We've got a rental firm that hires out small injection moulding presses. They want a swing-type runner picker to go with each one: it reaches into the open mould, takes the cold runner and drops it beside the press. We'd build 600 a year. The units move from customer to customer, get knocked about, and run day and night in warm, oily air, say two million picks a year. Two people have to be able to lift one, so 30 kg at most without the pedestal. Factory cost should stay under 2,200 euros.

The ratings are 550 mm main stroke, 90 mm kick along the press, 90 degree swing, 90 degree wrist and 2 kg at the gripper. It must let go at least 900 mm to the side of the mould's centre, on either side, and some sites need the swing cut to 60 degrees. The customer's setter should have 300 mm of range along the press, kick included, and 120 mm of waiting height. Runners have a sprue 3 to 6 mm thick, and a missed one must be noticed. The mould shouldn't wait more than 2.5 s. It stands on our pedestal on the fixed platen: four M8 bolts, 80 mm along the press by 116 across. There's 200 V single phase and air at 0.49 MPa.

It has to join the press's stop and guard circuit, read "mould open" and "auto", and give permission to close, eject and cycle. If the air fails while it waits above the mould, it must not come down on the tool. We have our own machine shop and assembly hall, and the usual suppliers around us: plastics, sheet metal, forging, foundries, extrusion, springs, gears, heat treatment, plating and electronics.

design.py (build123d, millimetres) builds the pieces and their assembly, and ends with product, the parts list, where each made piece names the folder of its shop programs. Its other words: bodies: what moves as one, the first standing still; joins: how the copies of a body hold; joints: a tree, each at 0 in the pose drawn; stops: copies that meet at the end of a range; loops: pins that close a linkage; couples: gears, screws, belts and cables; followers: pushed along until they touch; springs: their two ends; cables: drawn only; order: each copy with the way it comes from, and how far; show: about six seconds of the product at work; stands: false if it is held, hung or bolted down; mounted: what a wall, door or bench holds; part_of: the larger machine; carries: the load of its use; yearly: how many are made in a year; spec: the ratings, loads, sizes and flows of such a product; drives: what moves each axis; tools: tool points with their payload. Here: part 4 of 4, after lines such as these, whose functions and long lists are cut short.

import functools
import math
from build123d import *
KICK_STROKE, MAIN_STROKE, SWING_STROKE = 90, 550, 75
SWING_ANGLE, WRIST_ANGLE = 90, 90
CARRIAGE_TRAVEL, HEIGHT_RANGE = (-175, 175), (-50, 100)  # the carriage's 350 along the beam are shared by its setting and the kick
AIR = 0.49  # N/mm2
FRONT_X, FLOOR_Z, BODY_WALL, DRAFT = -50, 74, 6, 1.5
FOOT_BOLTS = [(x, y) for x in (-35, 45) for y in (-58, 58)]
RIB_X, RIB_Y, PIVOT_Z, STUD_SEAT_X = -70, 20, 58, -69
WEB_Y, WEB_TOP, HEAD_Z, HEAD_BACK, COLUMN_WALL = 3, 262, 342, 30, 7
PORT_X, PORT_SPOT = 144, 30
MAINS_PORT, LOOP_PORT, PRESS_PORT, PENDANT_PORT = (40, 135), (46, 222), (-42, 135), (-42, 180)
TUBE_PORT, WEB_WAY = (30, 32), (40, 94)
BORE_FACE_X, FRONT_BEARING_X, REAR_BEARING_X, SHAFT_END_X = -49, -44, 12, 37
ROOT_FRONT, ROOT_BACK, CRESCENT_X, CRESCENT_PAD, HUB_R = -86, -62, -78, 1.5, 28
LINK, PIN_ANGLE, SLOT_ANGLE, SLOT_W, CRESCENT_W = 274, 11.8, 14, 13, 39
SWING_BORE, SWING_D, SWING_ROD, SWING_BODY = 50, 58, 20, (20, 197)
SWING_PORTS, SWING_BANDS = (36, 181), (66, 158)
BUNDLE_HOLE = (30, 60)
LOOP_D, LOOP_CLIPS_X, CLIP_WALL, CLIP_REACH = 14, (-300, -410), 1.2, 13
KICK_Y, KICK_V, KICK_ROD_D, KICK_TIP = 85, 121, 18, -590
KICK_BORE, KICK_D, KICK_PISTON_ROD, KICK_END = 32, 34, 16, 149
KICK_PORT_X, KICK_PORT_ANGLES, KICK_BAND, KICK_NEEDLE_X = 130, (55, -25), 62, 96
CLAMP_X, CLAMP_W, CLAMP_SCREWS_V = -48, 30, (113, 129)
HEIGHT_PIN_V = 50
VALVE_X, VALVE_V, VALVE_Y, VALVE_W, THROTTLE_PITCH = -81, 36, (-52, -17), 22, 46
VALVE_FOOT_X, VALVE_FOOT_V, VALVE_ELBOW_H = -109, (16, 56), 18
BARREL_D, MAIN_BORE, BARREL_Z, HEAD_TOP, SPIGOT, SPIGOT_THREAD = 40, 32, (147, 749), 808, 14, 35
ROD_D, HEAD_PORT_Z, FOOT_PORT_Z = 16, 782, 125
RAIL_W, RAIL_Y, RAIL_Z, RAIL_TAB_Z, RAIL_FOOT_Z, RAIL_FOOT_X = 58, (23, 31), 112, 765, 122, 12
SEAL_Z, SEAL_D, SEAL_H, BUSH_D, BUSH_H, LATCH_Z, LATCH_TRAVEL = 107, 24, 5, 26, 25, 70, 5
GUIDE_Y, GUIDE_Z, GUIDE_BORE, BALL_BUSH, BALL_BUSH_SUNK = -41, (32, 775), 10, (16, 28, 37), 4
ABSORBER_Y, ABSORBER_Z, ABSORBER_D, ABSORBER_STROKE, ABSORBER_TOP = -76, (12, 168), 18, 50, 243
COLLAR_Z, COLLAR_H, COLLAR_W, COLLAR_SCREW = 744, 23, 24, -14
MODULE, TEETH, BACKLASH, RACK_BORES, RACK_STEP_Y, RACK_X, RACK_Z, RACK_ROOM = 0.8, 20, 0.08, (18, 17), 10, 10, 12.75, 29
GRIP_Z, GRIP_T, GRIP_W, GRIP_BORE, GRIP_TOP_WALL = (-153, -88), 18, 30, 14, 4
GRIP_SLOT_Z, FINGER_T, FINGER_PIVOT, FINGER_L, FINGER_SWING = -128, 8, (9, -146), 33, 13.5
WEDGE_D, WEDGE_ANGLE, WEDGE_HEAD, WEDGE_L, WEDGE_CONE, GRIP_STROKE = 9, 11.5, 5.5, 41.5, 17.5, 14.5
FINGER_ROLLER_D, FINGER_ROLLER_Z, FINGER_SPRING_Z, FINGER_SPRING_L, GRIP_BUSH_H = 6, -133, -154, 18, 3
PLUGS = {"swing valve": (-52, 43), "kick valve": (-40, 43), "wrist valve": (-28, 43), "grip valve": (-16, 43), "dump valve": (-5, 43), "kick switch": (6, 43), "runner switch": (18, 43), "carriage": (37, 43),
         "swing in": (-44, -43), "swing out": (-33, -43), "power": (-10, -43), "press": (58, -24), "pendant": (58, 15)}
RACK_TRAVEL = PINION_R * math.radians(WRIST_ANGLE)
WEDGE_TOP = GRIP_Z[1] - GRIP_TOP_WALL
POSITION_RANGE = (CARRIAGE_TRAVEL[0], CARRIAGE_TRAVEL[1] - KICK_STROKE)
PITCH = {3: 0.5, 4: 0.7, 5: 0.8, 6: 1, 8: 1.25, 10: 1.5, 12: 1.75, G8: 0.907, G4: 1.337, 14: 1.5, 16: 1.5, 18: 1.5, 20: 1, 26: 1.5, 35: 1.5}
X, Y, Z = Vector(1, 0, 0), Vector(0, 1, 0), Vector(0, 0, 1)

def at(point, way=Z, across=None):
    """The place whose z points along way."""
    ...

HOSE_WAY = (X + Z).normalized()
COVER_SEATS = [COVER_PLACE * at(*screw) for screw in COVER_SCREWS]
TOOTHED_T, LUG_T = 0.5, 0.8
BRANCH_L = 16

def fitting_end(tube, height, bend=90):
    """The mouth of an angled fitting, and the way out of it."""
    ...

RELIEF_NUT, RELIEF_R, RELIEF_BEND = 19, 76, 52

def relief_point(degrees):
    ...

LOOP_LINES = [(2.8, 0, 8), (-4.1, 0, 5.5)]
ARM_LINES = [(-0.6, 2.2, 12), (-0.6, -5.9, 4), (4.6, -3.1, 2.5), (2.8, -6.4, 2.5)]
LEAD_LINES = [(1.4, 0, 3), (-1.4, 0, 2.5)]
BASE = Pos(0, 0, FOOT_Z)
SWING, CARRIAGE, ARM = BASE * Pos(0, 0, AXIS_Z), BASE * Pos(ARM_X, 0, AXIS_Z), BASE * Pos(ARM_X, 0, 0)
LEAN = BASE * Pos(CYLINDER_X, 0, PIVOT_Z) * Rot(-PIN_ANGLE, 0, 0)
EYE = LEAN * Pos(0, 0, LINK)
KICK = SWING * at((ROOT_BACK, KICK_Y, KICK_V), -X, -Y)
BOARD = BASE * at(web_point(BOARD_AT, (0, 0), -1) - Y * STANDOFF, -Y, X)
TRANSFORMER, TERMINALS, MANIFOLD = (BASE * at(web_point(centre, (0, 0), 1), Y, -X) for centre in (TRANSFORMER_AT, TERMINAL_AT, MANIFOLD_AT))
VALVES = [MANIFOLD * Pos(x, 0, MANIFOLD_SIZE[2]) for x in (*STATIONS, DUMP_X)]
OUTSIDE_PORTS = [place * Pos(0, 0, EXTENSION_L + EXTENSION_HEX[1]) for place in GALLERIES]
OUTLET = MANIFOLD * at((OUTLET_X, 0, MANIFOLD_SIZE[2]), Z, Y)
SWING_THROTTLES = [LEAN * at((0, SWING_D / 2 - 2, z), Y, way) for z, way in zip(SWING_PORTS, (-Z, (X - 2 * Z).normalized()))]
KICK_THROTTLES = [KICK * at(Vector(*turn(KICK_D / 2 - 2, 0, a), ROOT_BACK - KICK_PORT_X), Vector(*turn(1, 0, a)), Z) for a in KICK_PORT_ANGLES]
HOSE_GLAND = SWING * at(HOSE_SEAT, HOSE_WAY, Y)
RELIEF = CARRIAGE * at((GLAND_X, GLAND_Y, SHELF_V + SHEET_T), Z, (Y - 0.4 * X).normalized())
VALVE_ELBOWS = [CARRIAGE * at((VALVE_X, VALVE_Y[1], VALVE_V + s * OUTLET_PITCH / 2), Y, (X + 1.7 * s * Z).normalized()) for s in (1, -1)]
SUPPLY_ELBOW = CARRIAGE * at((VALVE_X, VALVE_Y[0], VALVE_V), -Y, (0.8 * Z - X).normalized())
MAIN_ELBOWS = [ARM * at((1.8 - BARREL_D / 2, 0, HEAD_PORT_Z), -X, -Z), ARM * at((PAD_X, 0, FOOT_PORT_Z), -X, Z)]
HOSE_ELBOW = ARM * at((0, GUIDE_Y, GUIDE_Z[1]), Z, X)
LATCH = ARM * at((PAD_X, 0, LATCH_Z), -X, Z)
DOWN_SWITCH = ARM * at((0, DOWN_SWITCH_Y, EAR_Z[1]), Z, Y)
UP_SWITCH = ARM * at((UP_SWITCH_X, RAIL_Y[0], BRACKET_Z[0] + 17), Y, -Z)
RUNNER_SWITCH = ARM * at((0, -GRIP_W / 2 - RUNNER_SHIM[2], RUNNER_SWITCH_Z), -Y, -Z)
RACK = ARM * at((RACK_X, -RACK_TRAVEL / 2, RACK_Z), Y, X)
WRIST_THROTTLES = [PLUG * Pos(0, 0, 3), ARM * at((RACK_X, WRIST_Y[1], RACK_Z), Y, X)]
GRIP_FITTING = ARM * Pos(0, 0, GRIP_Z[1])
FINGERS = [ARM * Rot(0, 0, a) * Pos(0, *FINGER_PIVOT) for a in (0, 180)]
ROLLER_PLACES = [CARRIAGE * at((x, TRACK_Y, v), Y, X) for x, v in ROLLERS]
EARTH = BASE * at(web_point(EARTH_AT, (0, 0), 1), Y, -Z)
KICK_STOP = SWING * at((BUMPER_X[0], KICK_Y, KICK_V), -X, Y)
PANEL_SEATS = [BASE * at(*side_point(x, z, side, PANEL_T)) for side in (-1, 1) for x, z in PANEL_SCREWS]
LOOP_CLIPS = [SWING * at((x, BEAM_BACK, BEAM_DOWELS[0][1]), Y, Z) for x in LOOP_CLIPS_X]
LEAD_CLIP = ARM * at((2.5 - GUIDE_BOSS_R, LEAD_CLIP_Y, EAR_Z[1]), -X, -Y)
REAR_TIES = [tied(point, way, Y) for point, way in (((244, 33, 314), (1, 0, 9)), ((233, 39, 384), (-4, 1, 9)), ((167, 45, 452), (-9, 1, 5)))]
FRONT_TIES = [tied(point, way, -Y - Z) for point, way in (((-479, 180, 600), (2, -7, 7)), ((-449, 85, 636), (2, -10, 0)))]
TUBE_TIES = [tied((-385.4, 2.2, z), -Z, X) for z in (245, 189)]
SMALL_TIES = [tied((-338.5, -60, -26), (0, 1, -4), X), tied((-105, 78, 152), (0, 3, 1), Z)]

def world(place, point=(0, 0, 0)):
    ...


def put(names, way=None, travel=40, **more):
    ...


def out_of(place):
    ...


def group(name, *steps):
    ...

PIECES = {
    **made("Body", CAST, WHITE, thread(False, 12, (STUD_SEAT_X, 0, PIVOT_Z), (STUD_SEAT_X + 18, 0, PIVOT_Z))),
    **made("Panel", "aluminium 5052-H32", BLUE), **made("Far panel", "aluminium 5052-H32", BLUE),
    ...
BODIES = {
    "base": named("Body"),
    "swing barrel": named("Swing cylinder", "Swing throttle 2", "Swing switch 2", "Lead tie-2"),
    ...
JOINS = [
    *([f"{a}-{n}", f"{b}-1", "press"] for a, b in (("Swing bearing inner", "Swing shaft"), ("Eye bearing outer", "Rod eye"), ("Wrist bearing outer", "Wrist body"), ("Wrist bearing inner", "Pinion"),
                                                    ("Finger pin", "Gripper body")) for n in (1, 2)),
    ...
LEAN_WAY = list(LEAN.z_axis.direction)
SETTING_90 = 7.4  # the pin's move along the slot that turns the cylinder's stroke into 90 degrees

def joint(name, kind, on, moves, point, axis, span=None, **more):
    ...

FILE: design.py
JOINTS = [
    joint("swing", "hinge", "base", "beam", world(SWING, (FRONT_BEARING_X, 0, 0)), X, (0, SWING_ANGLE), after={"swing setting": SETTING_90}),  # with the pin set in the slot's other half it swings to -90
    joint("swing setting", "hinge", "beam", "angle pin", world(BASE, (CRESCENT_X, 0, PIVOT_Z)), X, (PIN_ANGLE - SLOT_ANGLE, PIN_ANGLE + SLOT_ANGLE), holds_by=["Pin spacer-1", "Root bracket-1"]),
    joint("cylinder pivot", "hinge", "base", "swing barrel", world(LEAN), X),
    joint("swing stroke", "slide", "swing barrel", "swing rod", world(LEAN, (0, 0, SWING_BODY[1])), LEAN_WAY, (0, SWING_STROKE)),
    joint("kick", "slide", "beam", "kick rod", world(KICK), X, (0, KICK_STROKE)),
    joint("kick setting", "screw", "beam", "kick stop", world(KICK_STOP), X, (0, 360 * KICK_STROKE / PITCH[10]), pitch=PITCH[10], after={"kick": KICK_STROKE}, holds_by=["Kick stop-1", "Stop stud-1"]),  # jammed by its nut
    joint("carriage position", "slide", "kick rod", "carriage", world(CARRIAGE, (CLAMP_X, KICK_Y, KICK_V)), X, POSITION_RANGE, holds_by=["Kick clamp-1", "Kick rod-1"]),
    *(joint(f"roller {n}", "hinge", "carriage", f"roller {n}", world(place), Y) for n, place in enumerate(ROLLER_PLACES, 1)),
    joint("waiting height", "slide", "carriage", "arm", world(CARRIAGE, (0, sum(RAIL_Y) / 2, HEIGHT_PIN_V)), Z, HEIGHT_RANGE, holds_by=["Gib-1", "Arm rail-1"]),
    joint("vertical", "slide", "arm", "ram", world(ARM, (0, 0, SEAL_Z)), -Z, (0, MAIN_STROKE)),
    joint("stroke setting", "slide", "ram", "collar", world(ARM, (0, GUIDE_Y, COLLAR_Z)), Z, (ABSORBER_TOP - ABSORBER_STROKE - COLLAR_Z, GUIDE_Z[1] - COLLAR_Z - COLLAR_H), holds_by=["Stroke collar-1", "Guide rod-1"]),
    joint("absorber", "slide", "arm", "absorber rod", world(ARM, (0, ABSORBER_Y, ABSORBER_Z[1])), Z, (-ABSORBER_STROKE, 0)),
    joint("drop latch", "slide", "arm", "latch pin", world(LATCH), X, (0, LATCH_TRAVEL), holds_by="load"),  # the air holds it back, and its own spring sends it into the rod's groove
    joint("wrist", "hinge", "ram", "hand", world(ARM, (0, 0, RACK_Z)), Z, (0, WRIST_ANGLE)),
    joint("wrist rack", "slide", "ram", "rack", world(RACK), Y, (0, RACK_TRAVEL)),
    joint("grip", "slide", "hand", "wedge", world(ARM, (0, 0, WEDGE_TOP)), -Z, (0, GRIP_STROKE)),
    *(joint(f"finger {n}", "hinge", "hand", f"finger {n}", world(place), way, (0, FINGER_SWING)) for n, (place, way) in enumerate(zip(FINGERS, (-X, X)), 1)),
]


def push(bore, rod=0):
    return AIR * math.pi / 4 * (bore**2 - rod**2)


def drive(name, fixed, moving, peak, speed):
    """Peak is the cylinder's force at 0.49 MPa; a tenth goes to its seals."""
    return {"joint": name, "by": [fixed + "-1", moving + "-1"], "rated": round(0.9 * peak, 1), "peak": round(peak, 1), "speed": speed}


DRIVES = [
    drive("swing", "Swing cylinder", "Swing piston", push(SWING_BORE) * 0.047, 120),  # the lever is 25 mm plumb, 55 at most and 47 swung out, where the load is greatest
    drive("kick", "Kick cylinder", "Kick piston", push(KICK_BORE, KICK_PISTON_ROD), 400),
    drive("vertical", "Barrel", "Piston", push(MAIN_BORE, ROD_D), 1200),
    drive("wrist rack", "Wrist body", "Rack piston", push(RACK_BORES[1]), 42),
    drive("grip", "Gripper body", "Wedge piston", push(GRIP_BORE), 110),
]

# Every thread without a lock nut or toothed washer gets a drop of medium threadlocker, but for those of the hand settings; pipe threads get sealant.
ORDER = [
    put("Body"),
    group("cartridge", put("Swing shaft"), put("Swing bearing outer-1, Swing bearing inner-1", X, 90), put("Inner spacer", X, 80), put("Outer spacer", X, 80), put("Swing bearing outer-2, Swing bearing inner-2", X),
          put("Shaft nut", X), put("Shaft bush", -X)),
    put("@cartridge", -X, 110), put("Circlip", -X, 60), put("Pivot stud, Port bush", -X),
    group("beam", put("Root bracket"), put("Beam dowel, Diamond pin", -X), put("Angle pin", X, 80), put("Beam", -X), put("Beam screw 3", X, 120), put("Track 2", -X, 570), put("Loop clip 2", Y), put("Clip screw 2", Y),
          group("kick cylinder", put("Kick cylinder, Kick piston"), put("Kick switch", -X, 330), *(put(f"Kick throttle-{n}", out_of(p)) for n, p in enumerate(KICK_THROTTLES, 1))), put("@kick cylinder", X, 240),
          group("hose bracket", put("Hose bracket"), put("Hose gland", HOSE_WAY), put("Hose gland nut", path=[list(-HOSE_WAY * 10), [0, -40, 0]])), put("@hose bracket", Y, 50), put("Hose bracket screw 2", Y),
          put("Floating joint", -X), put("Kick rod", -X, 480)),
    put("@beam", -X, 240), put("Cross washer", -Y, 70), put("Cross bolt", -Y, 110),
    put("Pin spacer", -X, 60),
    group("swing cylinder", put("Swing cylinder, Swing piston"), put("Swing switch 2", in_place="opened"), put("Swing throttle 2", out_of(SWING_THROTTLES[0])),
          put("Jam nut", LEAN_WAY), put("Rod eye", LEAN_WAY), put("Eye bearing outer-1, Eye bearing inner-1", -X), put("Eye bearing outer-2, Eye bearing inner-2", -X)),
    put("@swing cylinder", path=[[-80, 0, 0], [0, 0, -60], [0, 220, 0]]), put("Pivot washer, Pin washer", -X), put("Pivot nut, Pin nut", -X),
    group("carriage", put("Carriage plate"), put("Height pin", -Y), put("Kick clamp", Y), put("Clamp screw 2", -Y), put("Kick pinch screw", Z, 70), put("Roller screw 2, Short roller screw 2", -Y, 50), put("Eccentric bush 2, Roller bush 2", Y),
          *(step for n in (1, 2, 3, 4) for step in (group(f"roller {n}", put(f"Roller-{n}"), put(f"Roller bearing outer-{n}, Roller bearing inner-{n}", Y), put(f"Roller circlip-{n}", Y)), put(f"@roller {n}", Y, 70))),
          put("Roller washer 4", Y, 60), put("Roller nut 4", Y, 60)),
    put("@carriage", -X, 380), put("Kick cap", -X, 80),
    group("end cap", put("End cap"), put("Stop stud", X), put("Stud nut", X, 160), put("Stop nut", X, 160), put("Kick stop", X, 160)), put("@end cap", -X, 180), put("Cap screw 3", -X, 50),
    group("arm", put("Lower bracket"), put("Rod seal", -Z, 80), put("Rod bush", -Z, 80),
          put("Bush circlip-1", -Z), put("Ball bush-1", Z, 140), put("Bush spacer", Z, 100), put("Ball bush-2", Z, 60), put("Bush circlip-2", Z),
          group("nipple", put("Nipple"), put("Spigot ring-1", -Z), put("Spigot ring-2", Z)), put("@nipple", Z, 60), put("Piston rod", -Z, 720),
          group("piston", put("Piston"), put("Guide band", in_place="opened"), put("Piston ring", Z, 60), put("Piston bumper", Z, 60)), put("@piston", Z), put("Barrel", Z, 640),
          group("head", put("Head"), put("Lock ring", -Z), put("Head ring", -Z)), put("@head", Z, 60), put("Main elbow 2", -X),
          put("Rail washer-2", Y), put("Rail washer-1", Y),
          group("rail", put("Arm rail"), put("Valve plate", -Y), put("Valve plate screw 2", -Y)), put("@rail", Y, 80), put("Rail screw 2, Head screw", Y),
          put("Absorber, Absorber rod", Z, 180), put("Absorber cap", Z), put("Absorber nut", -Z, 140), put("Down switch", Z), put("Switch screw-1", Z), put("Up switch", Y), put("Switch screw-2", Y),
          put("Latch, Latch pin", -X), put("Latch screw 2", -X), put("Lead clip", -X),
          group("guide rod", put("Guide rod"), put("Stroke collar", Z), put("Collar screw", -X), put("Hose elbow", Z)), put("@guide rod", Z, 800),
          group("wrist", put("Wrist body"), put("Wrist bearing outer-1, Wrist bearing inner-1", Z), group("rack", put("Rack piston"), put("Rack ring", -Y), put("Far rack ring", Y)), put("@rack", -Y, 70),
                put("Pinion", Z, 60), put("Wrist bearing outer-2, Wrist bearing inner-2", Z), group("plug", put("Wrist plug"), put("Plug ring", Y)), put("@plug", -Y), put("Wrist throttle-1", -Y), put("Wrist throttle-2", Y),
                put("Tie plate", Z), put("Wrist screw 3", Z), put("Thrust washer", -Z), put("Clamp block", -Z), put("End washer", -Z), put("End screw", -Z), put("Set screw", X)),
          put("@wrist", -Z, 60), put("Tie screw", -X, 60),
          group("gripper", put("Gripper body"), group("wedge", put("Wedge piston"), put("Wedge ring", Z)), put("@wedge", -Z, 70), put("Return spring", -Z, 70), put("Wedge bush", -Z, 50),
                *(group(f"finger {n}", put(f"Finger-{n}"), put(f"Finger roller-{n}", Z), put(f"Roller pin-{n}", X)) for n in (1, 2)),
                put("@finger 1", Y), put("Finger spring", -Y), put("@finger 2", -Y), put("Finger pin 2", X), put("Grip fitting", Z), put("Runner shim", -Y), put("Runner switch", -Y), put("Switch screw-3", -Y),
                put("Chuck plate", -X), put("Chuck screw-3, Chuck screw-4", -X)),
          put("@gripper", -X, 80), put("Chuck screw 2", -X, 60)),
    put("@arm", -Y, 220), put("Gib 4", -Y, 160), put("Gib screw 4", -Y, 160),
    group("gland", put("Gland bracket"), put("Strain relief", Z), put("Relief nut", -Z)), put("@gland", -Y, 70), put("Bracket screw 2", -Y, 80),
    group("main valve", put("Valve bracket"), put("Main valve", X), put("Main valve screw 2", X), put("Main valve nut 2", -X, 20), put("Valve elbow 2", Y, 60), put("Supply elbow", -Y), put("Exhaust throttle 2", -Y)),
    put("@main valve", -Y, 160), put("Valve bracket screw 2", -Y, 160),
    put("Cover", -Y, 160), *(put(f"Cover screw-{n}", out_of(place)) for n, place in enumerate(COVER_SEATS, 1)),
    put("Mains connector, Loop gland, Press connector, Pendant connector, Grommet 3", X),
    put("Transformer", Y, 120), put("Transformer screw 4", Y, 120), put("Terminal block", Y, 120), put("Earth washer", Y, 120), put("Earth lug", Y, 120), put("Terminal screw 2, Earth screw", Y, 120),
    group("manifold", put("Manifold"), put("Swing valve, Kick valve, Wrist valve, Grip valve, Dump valve", Y), put("Valve screw 10", Y), put("Gallery plug", -X), put("Manifold outlet", Y)), put("@manifold", Y, 120), put("Manifold screw 4", Y, 120),
    put("Port extension 3", X, 70), put("Silencer 2, Air inlet", X),
    put("Standoff 6", -Y, 120), put("Control board", -Y, 120), put("Board screw 6", -Y, 120),
    *(put(f"Foot {part}-{n}", path=[[0, 0, 28], [0, math.copysign(60, y), 0]]) for part in ("washer", "bolt") for n, (_, y) in enumerate(FOOT_BOLTS, 1)),
    put("Panel", -Y), put("Far panel", Y), *(put(f"Panel {part}-{n}", out_of(place)) for part in ("washer", "screw") for n, place in enumerate(PANEL_SEATS, 1)),
    put("Loop tie 5, Tube tie 2, Lead tie 2", in_place="tied"),
]


# Supply: mains 200 V 0.3 A, through the terminal block's 1 A fuse to the transformer; 24 V AC 60 VA to the control board, whose two step-down regulators make 24 V 1 A and 5 V 60 mA. Air at 0.49 MPa.
# The earth wire has its own screw in the body's web, and toothed washers bond the panels to the body. The manifold's exhaust leaves through the body's back, outside the electrics' room.
# Valves, 24 V, all 5/3 with a closed centre, each of their two coils on a transistor of the board: swing, kick, wrist and grip on the manifold (1 W, a lead each); vertical on the arm (2 W, carriage cable).
# The stop loop runs through the pendant's stop button, the press's stop button and the press's guard, and holds two relays whose contacts in series feed every coil and the dump valve (2 W, its own lead).
# When it opens, every valve centres and shuts the air in its cylinder, so all axes stop where they are and the jaws keep their load; the dump valve cuts off and vents the supply, and the drop latch extends.
# The relays hold themselves, so nothing moves again until the pendant's reset button is pressed.
# Inputs, 24 V, each through an optocoupler: swing in and out (leads through the column), kick (lead through the shaft), arm up and down (carriage cable), jaws shut empty (lead through shaft, hose and guide rod),
# mould open and auto (press connector), stop loop and valve supply. Relays tell the press to close, cycle and eject; the mould-close relay draws its current through the arm-up or the swung-out switch.
# The board's sockets are JST VH for the transformer, XH for valves and cables and PH for switches, so a lead fits only sockets of its own pin-out.
WHITE_TUBE, BLUE_TUBE, YELLOW_TUBE, LEAD = "#ecebe6 plastic", "#0a5fb4 plastic", "#d8b428 plastic", "black rubber"


def smooth(stations):
    """Stations are (body, point) or (body, point, way); without a way the line runs smoothly on."""
    points = [Vector(s[1]) for s in stations]
    ways = [Vector(s[2]) if len(s) > 2 else (points[k] - points[k - 1]).normalized() + (points[k + 1] - points[k]).normalized() for k, s in enumerate(stations)]
    return [(s[0], p, w.normalized()) for s, p, w in zip(stations, points, ways)]


def cable(d, finish, *stations):
    return {"d": d, "finish": finish, "through": [[body, [round(c, 2) for c in point], [round(c, 3) for c in way]] for body, point, way in smooth(stations)]}


def twin(d, finish, *stations):
    """A flat lead of two cores side by side."""
    return [cable(d, finish, *((body, point + way.cross(X + Y + Z).normalized() * side * d / 2, way) for body, point, way in smooth(stations))) for side in (-1, 1)]


def on(body, place, point, way=Z):
    return body, world(place, point), out_of(place * at(point, way))


def past(body, x, y, z, *way):
    return body, world(BASE, (x, y, z)), *way


def mouth(body, place, tube, height, bend=90):
    return on(body, place, *fitting_end(tube, height, bend))


def into(station):
    return *station[:2], -station[2]


def plug(name):
    return on("base", BOARD, (*PLUGS[name], 9))


def off_board(name, side):
    """Out of a plug, and along the board toward its top or bottom edge."""
    return plug(name), on("base", BOARD, (PLUGS[name][0], PLUGS[name][1] + side * 14, 23), Y * side)


def outlet(n, side):
    return on("base", VALVES[n], (0, side * 16, 26))


def rising(n, side):
    """From a valve's outlet up toward the shaft."""
    turned_up = [on("base", VALVES[n], (-9, 6, 48), Y)] if side < 0 else []
    return outlet(n, side), *turned_up, on("base", VALVES[n], (-9 * (side < 0), 38, 46), Y)


BUNDLE_OUT = Vector(0, *BUNDLE_HOLE).normalized()


def hub(p, q):
    """Through the hollow shaft, round in front of the root bracket and back through it; p and q are the place in the bundle."""
    aside, far = BUNDLE_OUT.cross(-X) * q, Vector(0, *BUNDLE_HOLE)
    inner, outer = aside - BUNDLE_OUT * p, far + aside + BUNDLE_OUT * p
    return (on("base", SWING, (80 + inner.Z, 14 + inner.Y, -42), Z - 0.5 * Y), on("base", SWING, inner + X * (SHAFT_END_X + 3), -X), on("beam", SWING, inner + X * (ROOT_FRONT + 4), -X),
            on("beam", SWING, far / 2 + aside + X * (ROOT_FRONT - 29 - p), BUNDLE_OUT), on("beam", SWING, outer + X * (ROOT_FRONT + 4), X), on("beam", SWING, outer + X * (ROOT_BACK - 2), X))


HOSE = smooth([on("beam", HOSE_GLAND, (0, 0, 26)), past("beam", 157, 95, 690), past("beam", 234, 82, 790), past("beam", 278, 62, 897), past("beam", 278, 42, 990), past("beam", 209, 22, 1043),
               past("ram", 94, 2, 1032), past("ram", -24, -17, 992), past("ram", -165, -33, 921), into(mouth("ram", HOSE_ELBOW, 12, 16, 45))])


def to_hand(x, y):
    """From the root bracket's back over the kick cylinder, then inside the hose and the guide rod, where it lies x and y off the middle."""
    middle = [on("beam", HOSE_GLAND, (0, 0, -8)), *HOSE, on("ram", HOSE_ELBOW, (0, 0, 6), -Z), on("ram", ARM, (0, GUIDE_Y, GUIDE_Z[0] + 1), -Z)]
    return (past("beam", -49 + x, 46 + y, 470), past("beam", -51 + x, 60 + y, 516 - y), past("beam", -51 + x, 84, 531 - y, Y),
            *((body, Vector(point) + Y * y + way.cross(Y) * x, way) for body, point, way in middle))


def column(u, v):
    """In through the port at the column's front, and up its well."""
    y, z = TUBE_PORT
    return past("base", FRONT_X - 4, y + u, z + v, X), past("base", FRONT_X + 9, y + u, z + v, X), past("base", -20 - v, y + u - 2, z + 24, Z)


def main_loop(k):
    """From the loop gland past the root, along the beam's back, and round to the arm's gland; k is the place beside the pair's middle."""
    return (past("base", PORT_X - 10, LOOP_PORT[0] + k, LOOP_PORT[1], X), past("base", PORT_X + 26, LOOP_PORT[0] + k, LOOP_PORT[1], X), *(on("base", place, (k, 0, 0)) for place in REAR_TIES),
            past("beam", 70, 64 + k, 476), past("beam", -66, 104 + k, 472, -X), past("beam", -125, 103 + k, 477, -X), past("beam", -195, 102 + k, 462),
            *(on("beam", place, (CLIP_REACH - k, 0, LOOP_D / 2 + CLIP_WALL), -Y) for place in LOOP_CLIPS), past("beam", -474, 140, 440 - k), past("beam", -489, 200 - k, 522),
            *(on("arm", place, (k, 0, 0)) for place in FRONT_TIES), *(into(on("arm", RELIEF, relief_point(a)[0] - Y * k, relief_point(a)[1])) for a in (RELIEF_BEND, 0)), on("arm", RELIEF, (0, -k, -10), -Z))


def down_arm(n):
    """Down beside the barrel, as one of the lines in the tube ties."""
    return tuple(on("arm", place, (*ARM_LINES[n][:2], 0)) for place in TUBE_TIES)


def out_of_cover(n):
    x, y, _ = ARM_LINES[n]
    return past("arm", -392, x - 10, 366, X - 0.4 * Z), past("arm", -376, -y, 325, -Z), *down_arm(n)


COILS = [CARRIAGE * Pos(VALVE_X, sum(VALVE_Y) / 2, VALVE_V + side * 57) for side in (-1, 1)]
SPARE_LEAD = (past("swing barrel", -108, 56, 158), on("swing barrel", SMALL_TIES[1], (LEAD_LINES[0][0], 0, 0)), past("swing barrel", -105, 98, 161, -Z), into(on("swing barrel", SMALL_TIES[1], (LEAD_LINES[1][0], 0, 0))),
              past("swing barrel", -98, 54, 128), past("swing barrel", -82, 48, 90))

CABLES = [
    # Mains, earth and low voltage
    *(cable(2, colour, past("base", PORT_X - 8, MAINS_PORT[0], MAINS_PORT[1] + s * 4, -X), into(on("base", TERMINALS, (-12, s * 9, 10), -X))) for s, colour in ((1, "brown plastic"), (-1, "blue plastic"))),
    cable(2, "green plastic", past("base", PORT_X - 8, MAINS_PORT[0] + 5, MAINS_PORT[1], -X), past("base", 118, 22, 140), into(on("base", EARTH, (17, 0, TOOTHED_T + 2.1), X))),
    *(cable(2, colour, on("base", TERMINALS, (12, s * 9, 10), X), on("base", TERMINALS, (26, s * 9 + 4, 34), Z), on("base", TRANSFORMER, (-22, s * 9, 55), X)) for s, colour in ((1, "brown plastic"), (-1, "blue plastic"))),
    cable(4, LEAD, *off_board("power", -1), past("base", WEB_WAY[0] + 3, 0, WEB_WAY[1], Y), past("base", 34, 40, 98), on("base", TRANSFORMER, (-6, -17, 56), Y)),
    *(cable(d, LEAD, plug(name), past("base", PORT_X - 8, *port, X)) for name, port, d in (("press", PRESS_PORT, 6), ("pendant", PENDANT_PORT, 5))),
    *(cable(3, LEAD, *off_board(name + " valve", 1), on("base", VALVES[n], (3, 74, -24), Z), on("base", VALVES[n], (0, 52, 13), -Y)) for n, name in enumerate(("swing", "kick", "wrist", "grip"))),
    cable(3, LEAD, *off_board("dump valve", 1), on("base", VALVES[4], (3, 68, -24), Z), on("base", VALVES[4], (0, 40, 11), -Y)),
    # Air and signals to the arm
    cable(8, WHITE_TUBE, mouth("base", OUTLET, 8, 15), past("base", 24, 52, 274, X), past("base", 66, 54, 272), past("base", 102, 56, 250), *main_loop(LOOP_LINES[0][0]), past("arm", -447, -52, 468), into(mouth("arm", SUPPLY_ELBOW, 8, 15))),
    cable(5.5, LEAD, plug("carriage"), past("base", 90, -38, 240), past("base", 100, 0, WEB_TOP + 8, Y), past("base", 108, 34, 248), *main_loop(LOOP_LINES[1][0]), past("arm", -450, -16, 440), past("arm", -452, -30, 380),
          on("arm", COILS[0], (-10.5, 0, 0), X)),
    cable(3, LEAD, on("arm", COILS[0], (10.5, -8, 8), X), past("arm", -397, -44, 385, Z), past("arm", -397, -44, 451, Z), on("arm", COILS[1], (10.5, -8, -8), -X)),
    # Swing
    cable(6, WHITE_TUBE, mouth("swing barrel", SWING_THROTTLES[0], 6, 12), past("base", -88, 31, 24), *column(-3.2, -2), past("base", -18, 34, 92), past("base", -2, 69, 130), past("base", 12, 70, 168, Z), into(outlet(0, -1))),
    cable(6, WHITE_TUBE, mouth("swing barrel", SWING_THROTTLES[1], 6, 12), past("swing barrel", -92, 70, 135), past("base", -88, 57, 64), past("base", -86, 41, 18), *column(3.2, -2), past("base", -26, 36, 94), past("base", -26, 69, 160, Z),
          past("base", -26, 70, 200, Z), past("base", -7, 70, 221, X), into(outlet(0, 1))),
    *(core for name, z, beside, u in (("swing in", SWING_BANDS[0] - 4, [past("swing barrel", -112, 40, 86)], -1.5), ("swing out", SWING_BANDS[1] - 20, SPARE_LEAD, 1.5))
      for core in twin(1.4, "light grey plastic", on("swing barrel", LEAN, (-11, 32, z), -Z), *beside, past("base", -96 + 4 * u, 40 + u, 42), *column(u, 3.5), past("base", 0, 22 + u, 86),
                       past("base", WEB_WAY[0] - 3, 0, WEB_WAY[1] + u, -Y), *map(into, off_board(name, -1)[::-1]))),
    # Kick
    *(cable(6, WHITE_TUBE, *rising(1, s), *hub(3.8, s * 3.2), past("beam", -38, 40 + s * 3, 465), past("beam", 20, 58 + s * 3, 503 + s * 14), into(mouth("beam", place, 6, 12))) for s, place in zip((1, -1), KICK_THROTTLES)),
    cable(2.5, LEAD, *off_board("kick switch", 1), past("base", 62, -14, 296), *hub(-5.3, -2.2), past("beam", -45, 36, 458), past("beam", 0, 52, 490), on("beam", KICK, (0, KICK_D / 2 + 5, ROOT_BACK - KICK_BAND + 4), -Z)),
    # Main cylinder, its latch and its switches
    cable(12, WHITE_TUBE, mouth("arm", VALVE_ELBOWS[0], 12, VALVE_ELBOW_H), past("arm", -384, 1, 518, Z), into(mouth("arm", MAIN_ELBOWS[0], 12, 24))),
    cable(12, WHITE_TUBE, mouth("arm", VALVE_ELBOWS[1], 12, VALVE_ELBOW_H), past("arm", -386, 0, 315, -Z), *down_arm(0), into(mouth("arm", MAIN_ELBOWS[1], 12, 24))),
    cable(4, BLUE_TUBE, on("arm", SUPPLY_ELBOW, (-BRANCH_L, 0, 15), -X), past("arm", -401, -56, 387), past("arm", -403, -24, 376, Y), *out_of_cover(1), past("arm", -380, 15, 140, -Z),
          into(on("arm", LATCH, (17, -3, 10), X))),
    cable(2.5, LEAD, on("arm", COILS[0], (3, 14, 8), Y), *out_of_cover(2), past("arm", -368, -10, 165), on("arm", LEAD_CLIP, (0, 0, 4.5), X), past("arm", -357, -48, 166), past("arm", -354, -88, 162),
          past("arm", -348, -128, 164), on("arm", DOWN_SWITCH, (-7.5, 0, 3), X)),
    cable(2.5, LEAD, on("arm", COILS[0], (-3, 14, 12), Y), *out_of_cover(3), past("arm", -376, 20, 140), past("arm", -368, 29, 100), past("arm", -338, 28, 90), on("arm", UP_SWITCH, (-6, 0, 3.7), X)),
    # Wrist, gripper and runner switch: three 3 mm tubes and a lead, 7.4 across together, in a 12 x 9 hose
    cable(12, BLUE_TUBE, *HOSE),
    cable(3, YELLOW_TUBE, *rising(2, 1), *hub(-1.9, -4.4), *to_hand(1.55, -1.5), past("ram", -337, -52, 12), past("ram", -322, -54, -4), past("ram", -299, -50, 1), into(mouth("ram", WRIST_THROTTLES[0], 3, 8))),
    cable(3, YELLOW_TUBE, *rising(2, -1), *hub(-1.5, 0), *to_hand(-1.55, -1.5), past("ram", -341, -50, 10), past("ram", -328, -44, -10), past("ram", -306, -20, 0), past("ram", -297, 22, 12),
          into(mouth("ram", WRIST_THROTTLES[1], 3, 8))),
    cable(3, BLUE_TUBE, *rising(3, 1), *hub(-1.9, 4.4), *to_hand(-1.45, 1.6), past("ram", -345, -53, 6), on("ram", SMALL_TIES[0], (LEAD_LINES[0][0], 0, 0)), past("hand", -337, -40, -46), past("hand", -337, -15, -40), past("hand", -337, 0, -56),
          on("hand", GRIP_FITTING, (0, 0, 13), -Z)),
    cable(2.5, LEAD, *off_board("runner switch", 1), past("base", 70, -14, 296), *hub(-5.3, 2.2), *to_hand(1.45, 1.4), past("ram", -348, -55, 6), on("ram", SMALL_TIES[0], (LEAD_LINES[1][0], 0, 0)), past("hand", -341, -40, -48),
          past("hand", -342, -16, -44), past("hand", -342, -11, -62), past("hand", -338, -19, -88), on("hand", RUNNER_SWITCH, (-6, 0, 3.7), X)),
]

product = {
    "name": "Swing-type runner take-out robot, 550 stroke with wrist",
    "yearly": 600,
    "pieces": PIECES,
    "bodies": BODIES,
    "joins": JOINS,
    "joints": JOINTS,
    "drives": DRIVES,
    "tools": [{"on": "Gripper body-1", "at": world(ARM, (0, 0, FINGER_PIVOT[1] - FINGER_L + 5)), "payload_kg": 2}],
    "carries": [{"on": ["Gripper body-1"], "newtons": 20}],
    "loops": [{"between": ["swing rod", "angle pin"], "at": world(EYE), "axis": [1, 0, 0]}],
    "couples": [{"follows": "wrist", "drive": "wrist rack", "ratio": WRIST_ANGLE / RACK_TRAVEL, "between": ["Pinion-1", "Rack piston-1"]},
                *({"follows": f"roller {n}", "drive": "kick", "friction": True, "between": [f"Roller-{n}", f"Track-{(n + 1) // 2}"]} for n in (1, 2, 3, 4))],
    "followers": [*({"joint": f"finger {n}", "between": [f"Finger roller-{n}", "Wedge piston-1"], "toward": -1} for n in (1, 2)),
                  {"joint": "absorber", "between": ["Absorber cap-1", "Stroke collar-1"], "toward": 1}],
    "springs": [{"copy": "Return spring-1", "from": ["hand", world(ARM, (0, 0, GRIP_SLOT_Z + GRIP_BUSH_H))], "to": ["wedge", world(ARM, (0, 0, WEDGE_TOP - WEDGE_HEAD))]},
                {"copy": "Finger spring-1", "from": ["finger 2", world(ARM, (0, -FINGER_SPRING_L / 2, FINGER_SPRING_Z))], "to": ["finger 1", world(ARM, (0, FINGER_SPRING_L / 2, FINGER_SPRING_Z))]}],
    "stops": [{"joint": "kick", "at": 0, "between": ["Kick cap-1", "Kick stop-1"]}, {"joint": "kick", "at": KICK_STROKE, "between": ["Kick piston-1", "Kick cylinder-1"]},
              {"joint": "vertical", "at": 0, "between": ["Piston bumper-1", "Head-1"]}, {"joint": "vertical", "at": MAIN_STROKE, "between": ["Piston-1", "Nipple-1"]},
              {"joint": "grip", "at": 0, "between": ["Wedge piston-1", "Gripper body-1"]}, {"joint": "grip", "at": GRIP_STROKE, "between": ["Wedge piston-1", "Wedge bush-1"]},
              {"joint": "carriage position", "at": POSITION_RANGE[0], "between": ["Carriage plate-1", "End cap-1"]},
              {"joint": "carriage position", "at": POSITION_RANGE[1], "between": ["Kick clamp-1", "Floating joint-1"]},
              *({"joint": "waiting height", "at": end, "between": ["Arm rail-1", "Height pin-1"]} for end in HEIGHT_RANGE)],
    "cables": CABLES,
    "order": ORDER,
    "show": [{"move": {"swing": 0, "swing setting": SETTING_90}, "seconds": 0.4}, {"move": {"vertical": MAIN_STROKE}, "seconds": 0.7}, {"move": {"kick": KICK_STROKE}, "seconds": 0.4},
             {"move": {"grip": GRIP_STROKE}, "seconds": 0.2}, {"move": {"kick": 0}, "seconds": 0.4}, {"move": {"vertical": 0}, "seconds": 0.7},
             {"move": {"swing": SWING_ANGLE, "swing setting": SETTING_90}, "seconds": 0.9}, {"move": {"vertical": MAIN_STROKE, "wrist rack": RACK_TRAVEL}, "seconds": 0.7}, {"move": {"grip": 0}, "seconds": 0.2},
             {"move": {"vertical": 0, "wrist rack": 0}, "seconds": 0.7}, {"move": {"swing": 0, "swing setting": SETTING_90}, "seconds": 0.9}, {"move": {"swing": 0, "swing setting": 0}, "seconds": 0.3}],
    "stands": False, "mounted": ["Body-1"], "part_of": "injection moulding machine",
    "spec": {"grams": 24000,
             "volts": 200, "watts": 60, "loads": [{"in": "Barrel-1", "bar": 8}],
             "flows": [{"of": "air", "bar": 10 * AIR, "in": world(OUTSIDE_PORTS[1], (0, 0, 10)), "out": world(OUTLET, (18, 0, 15)), "bore": 3.5}]},
}
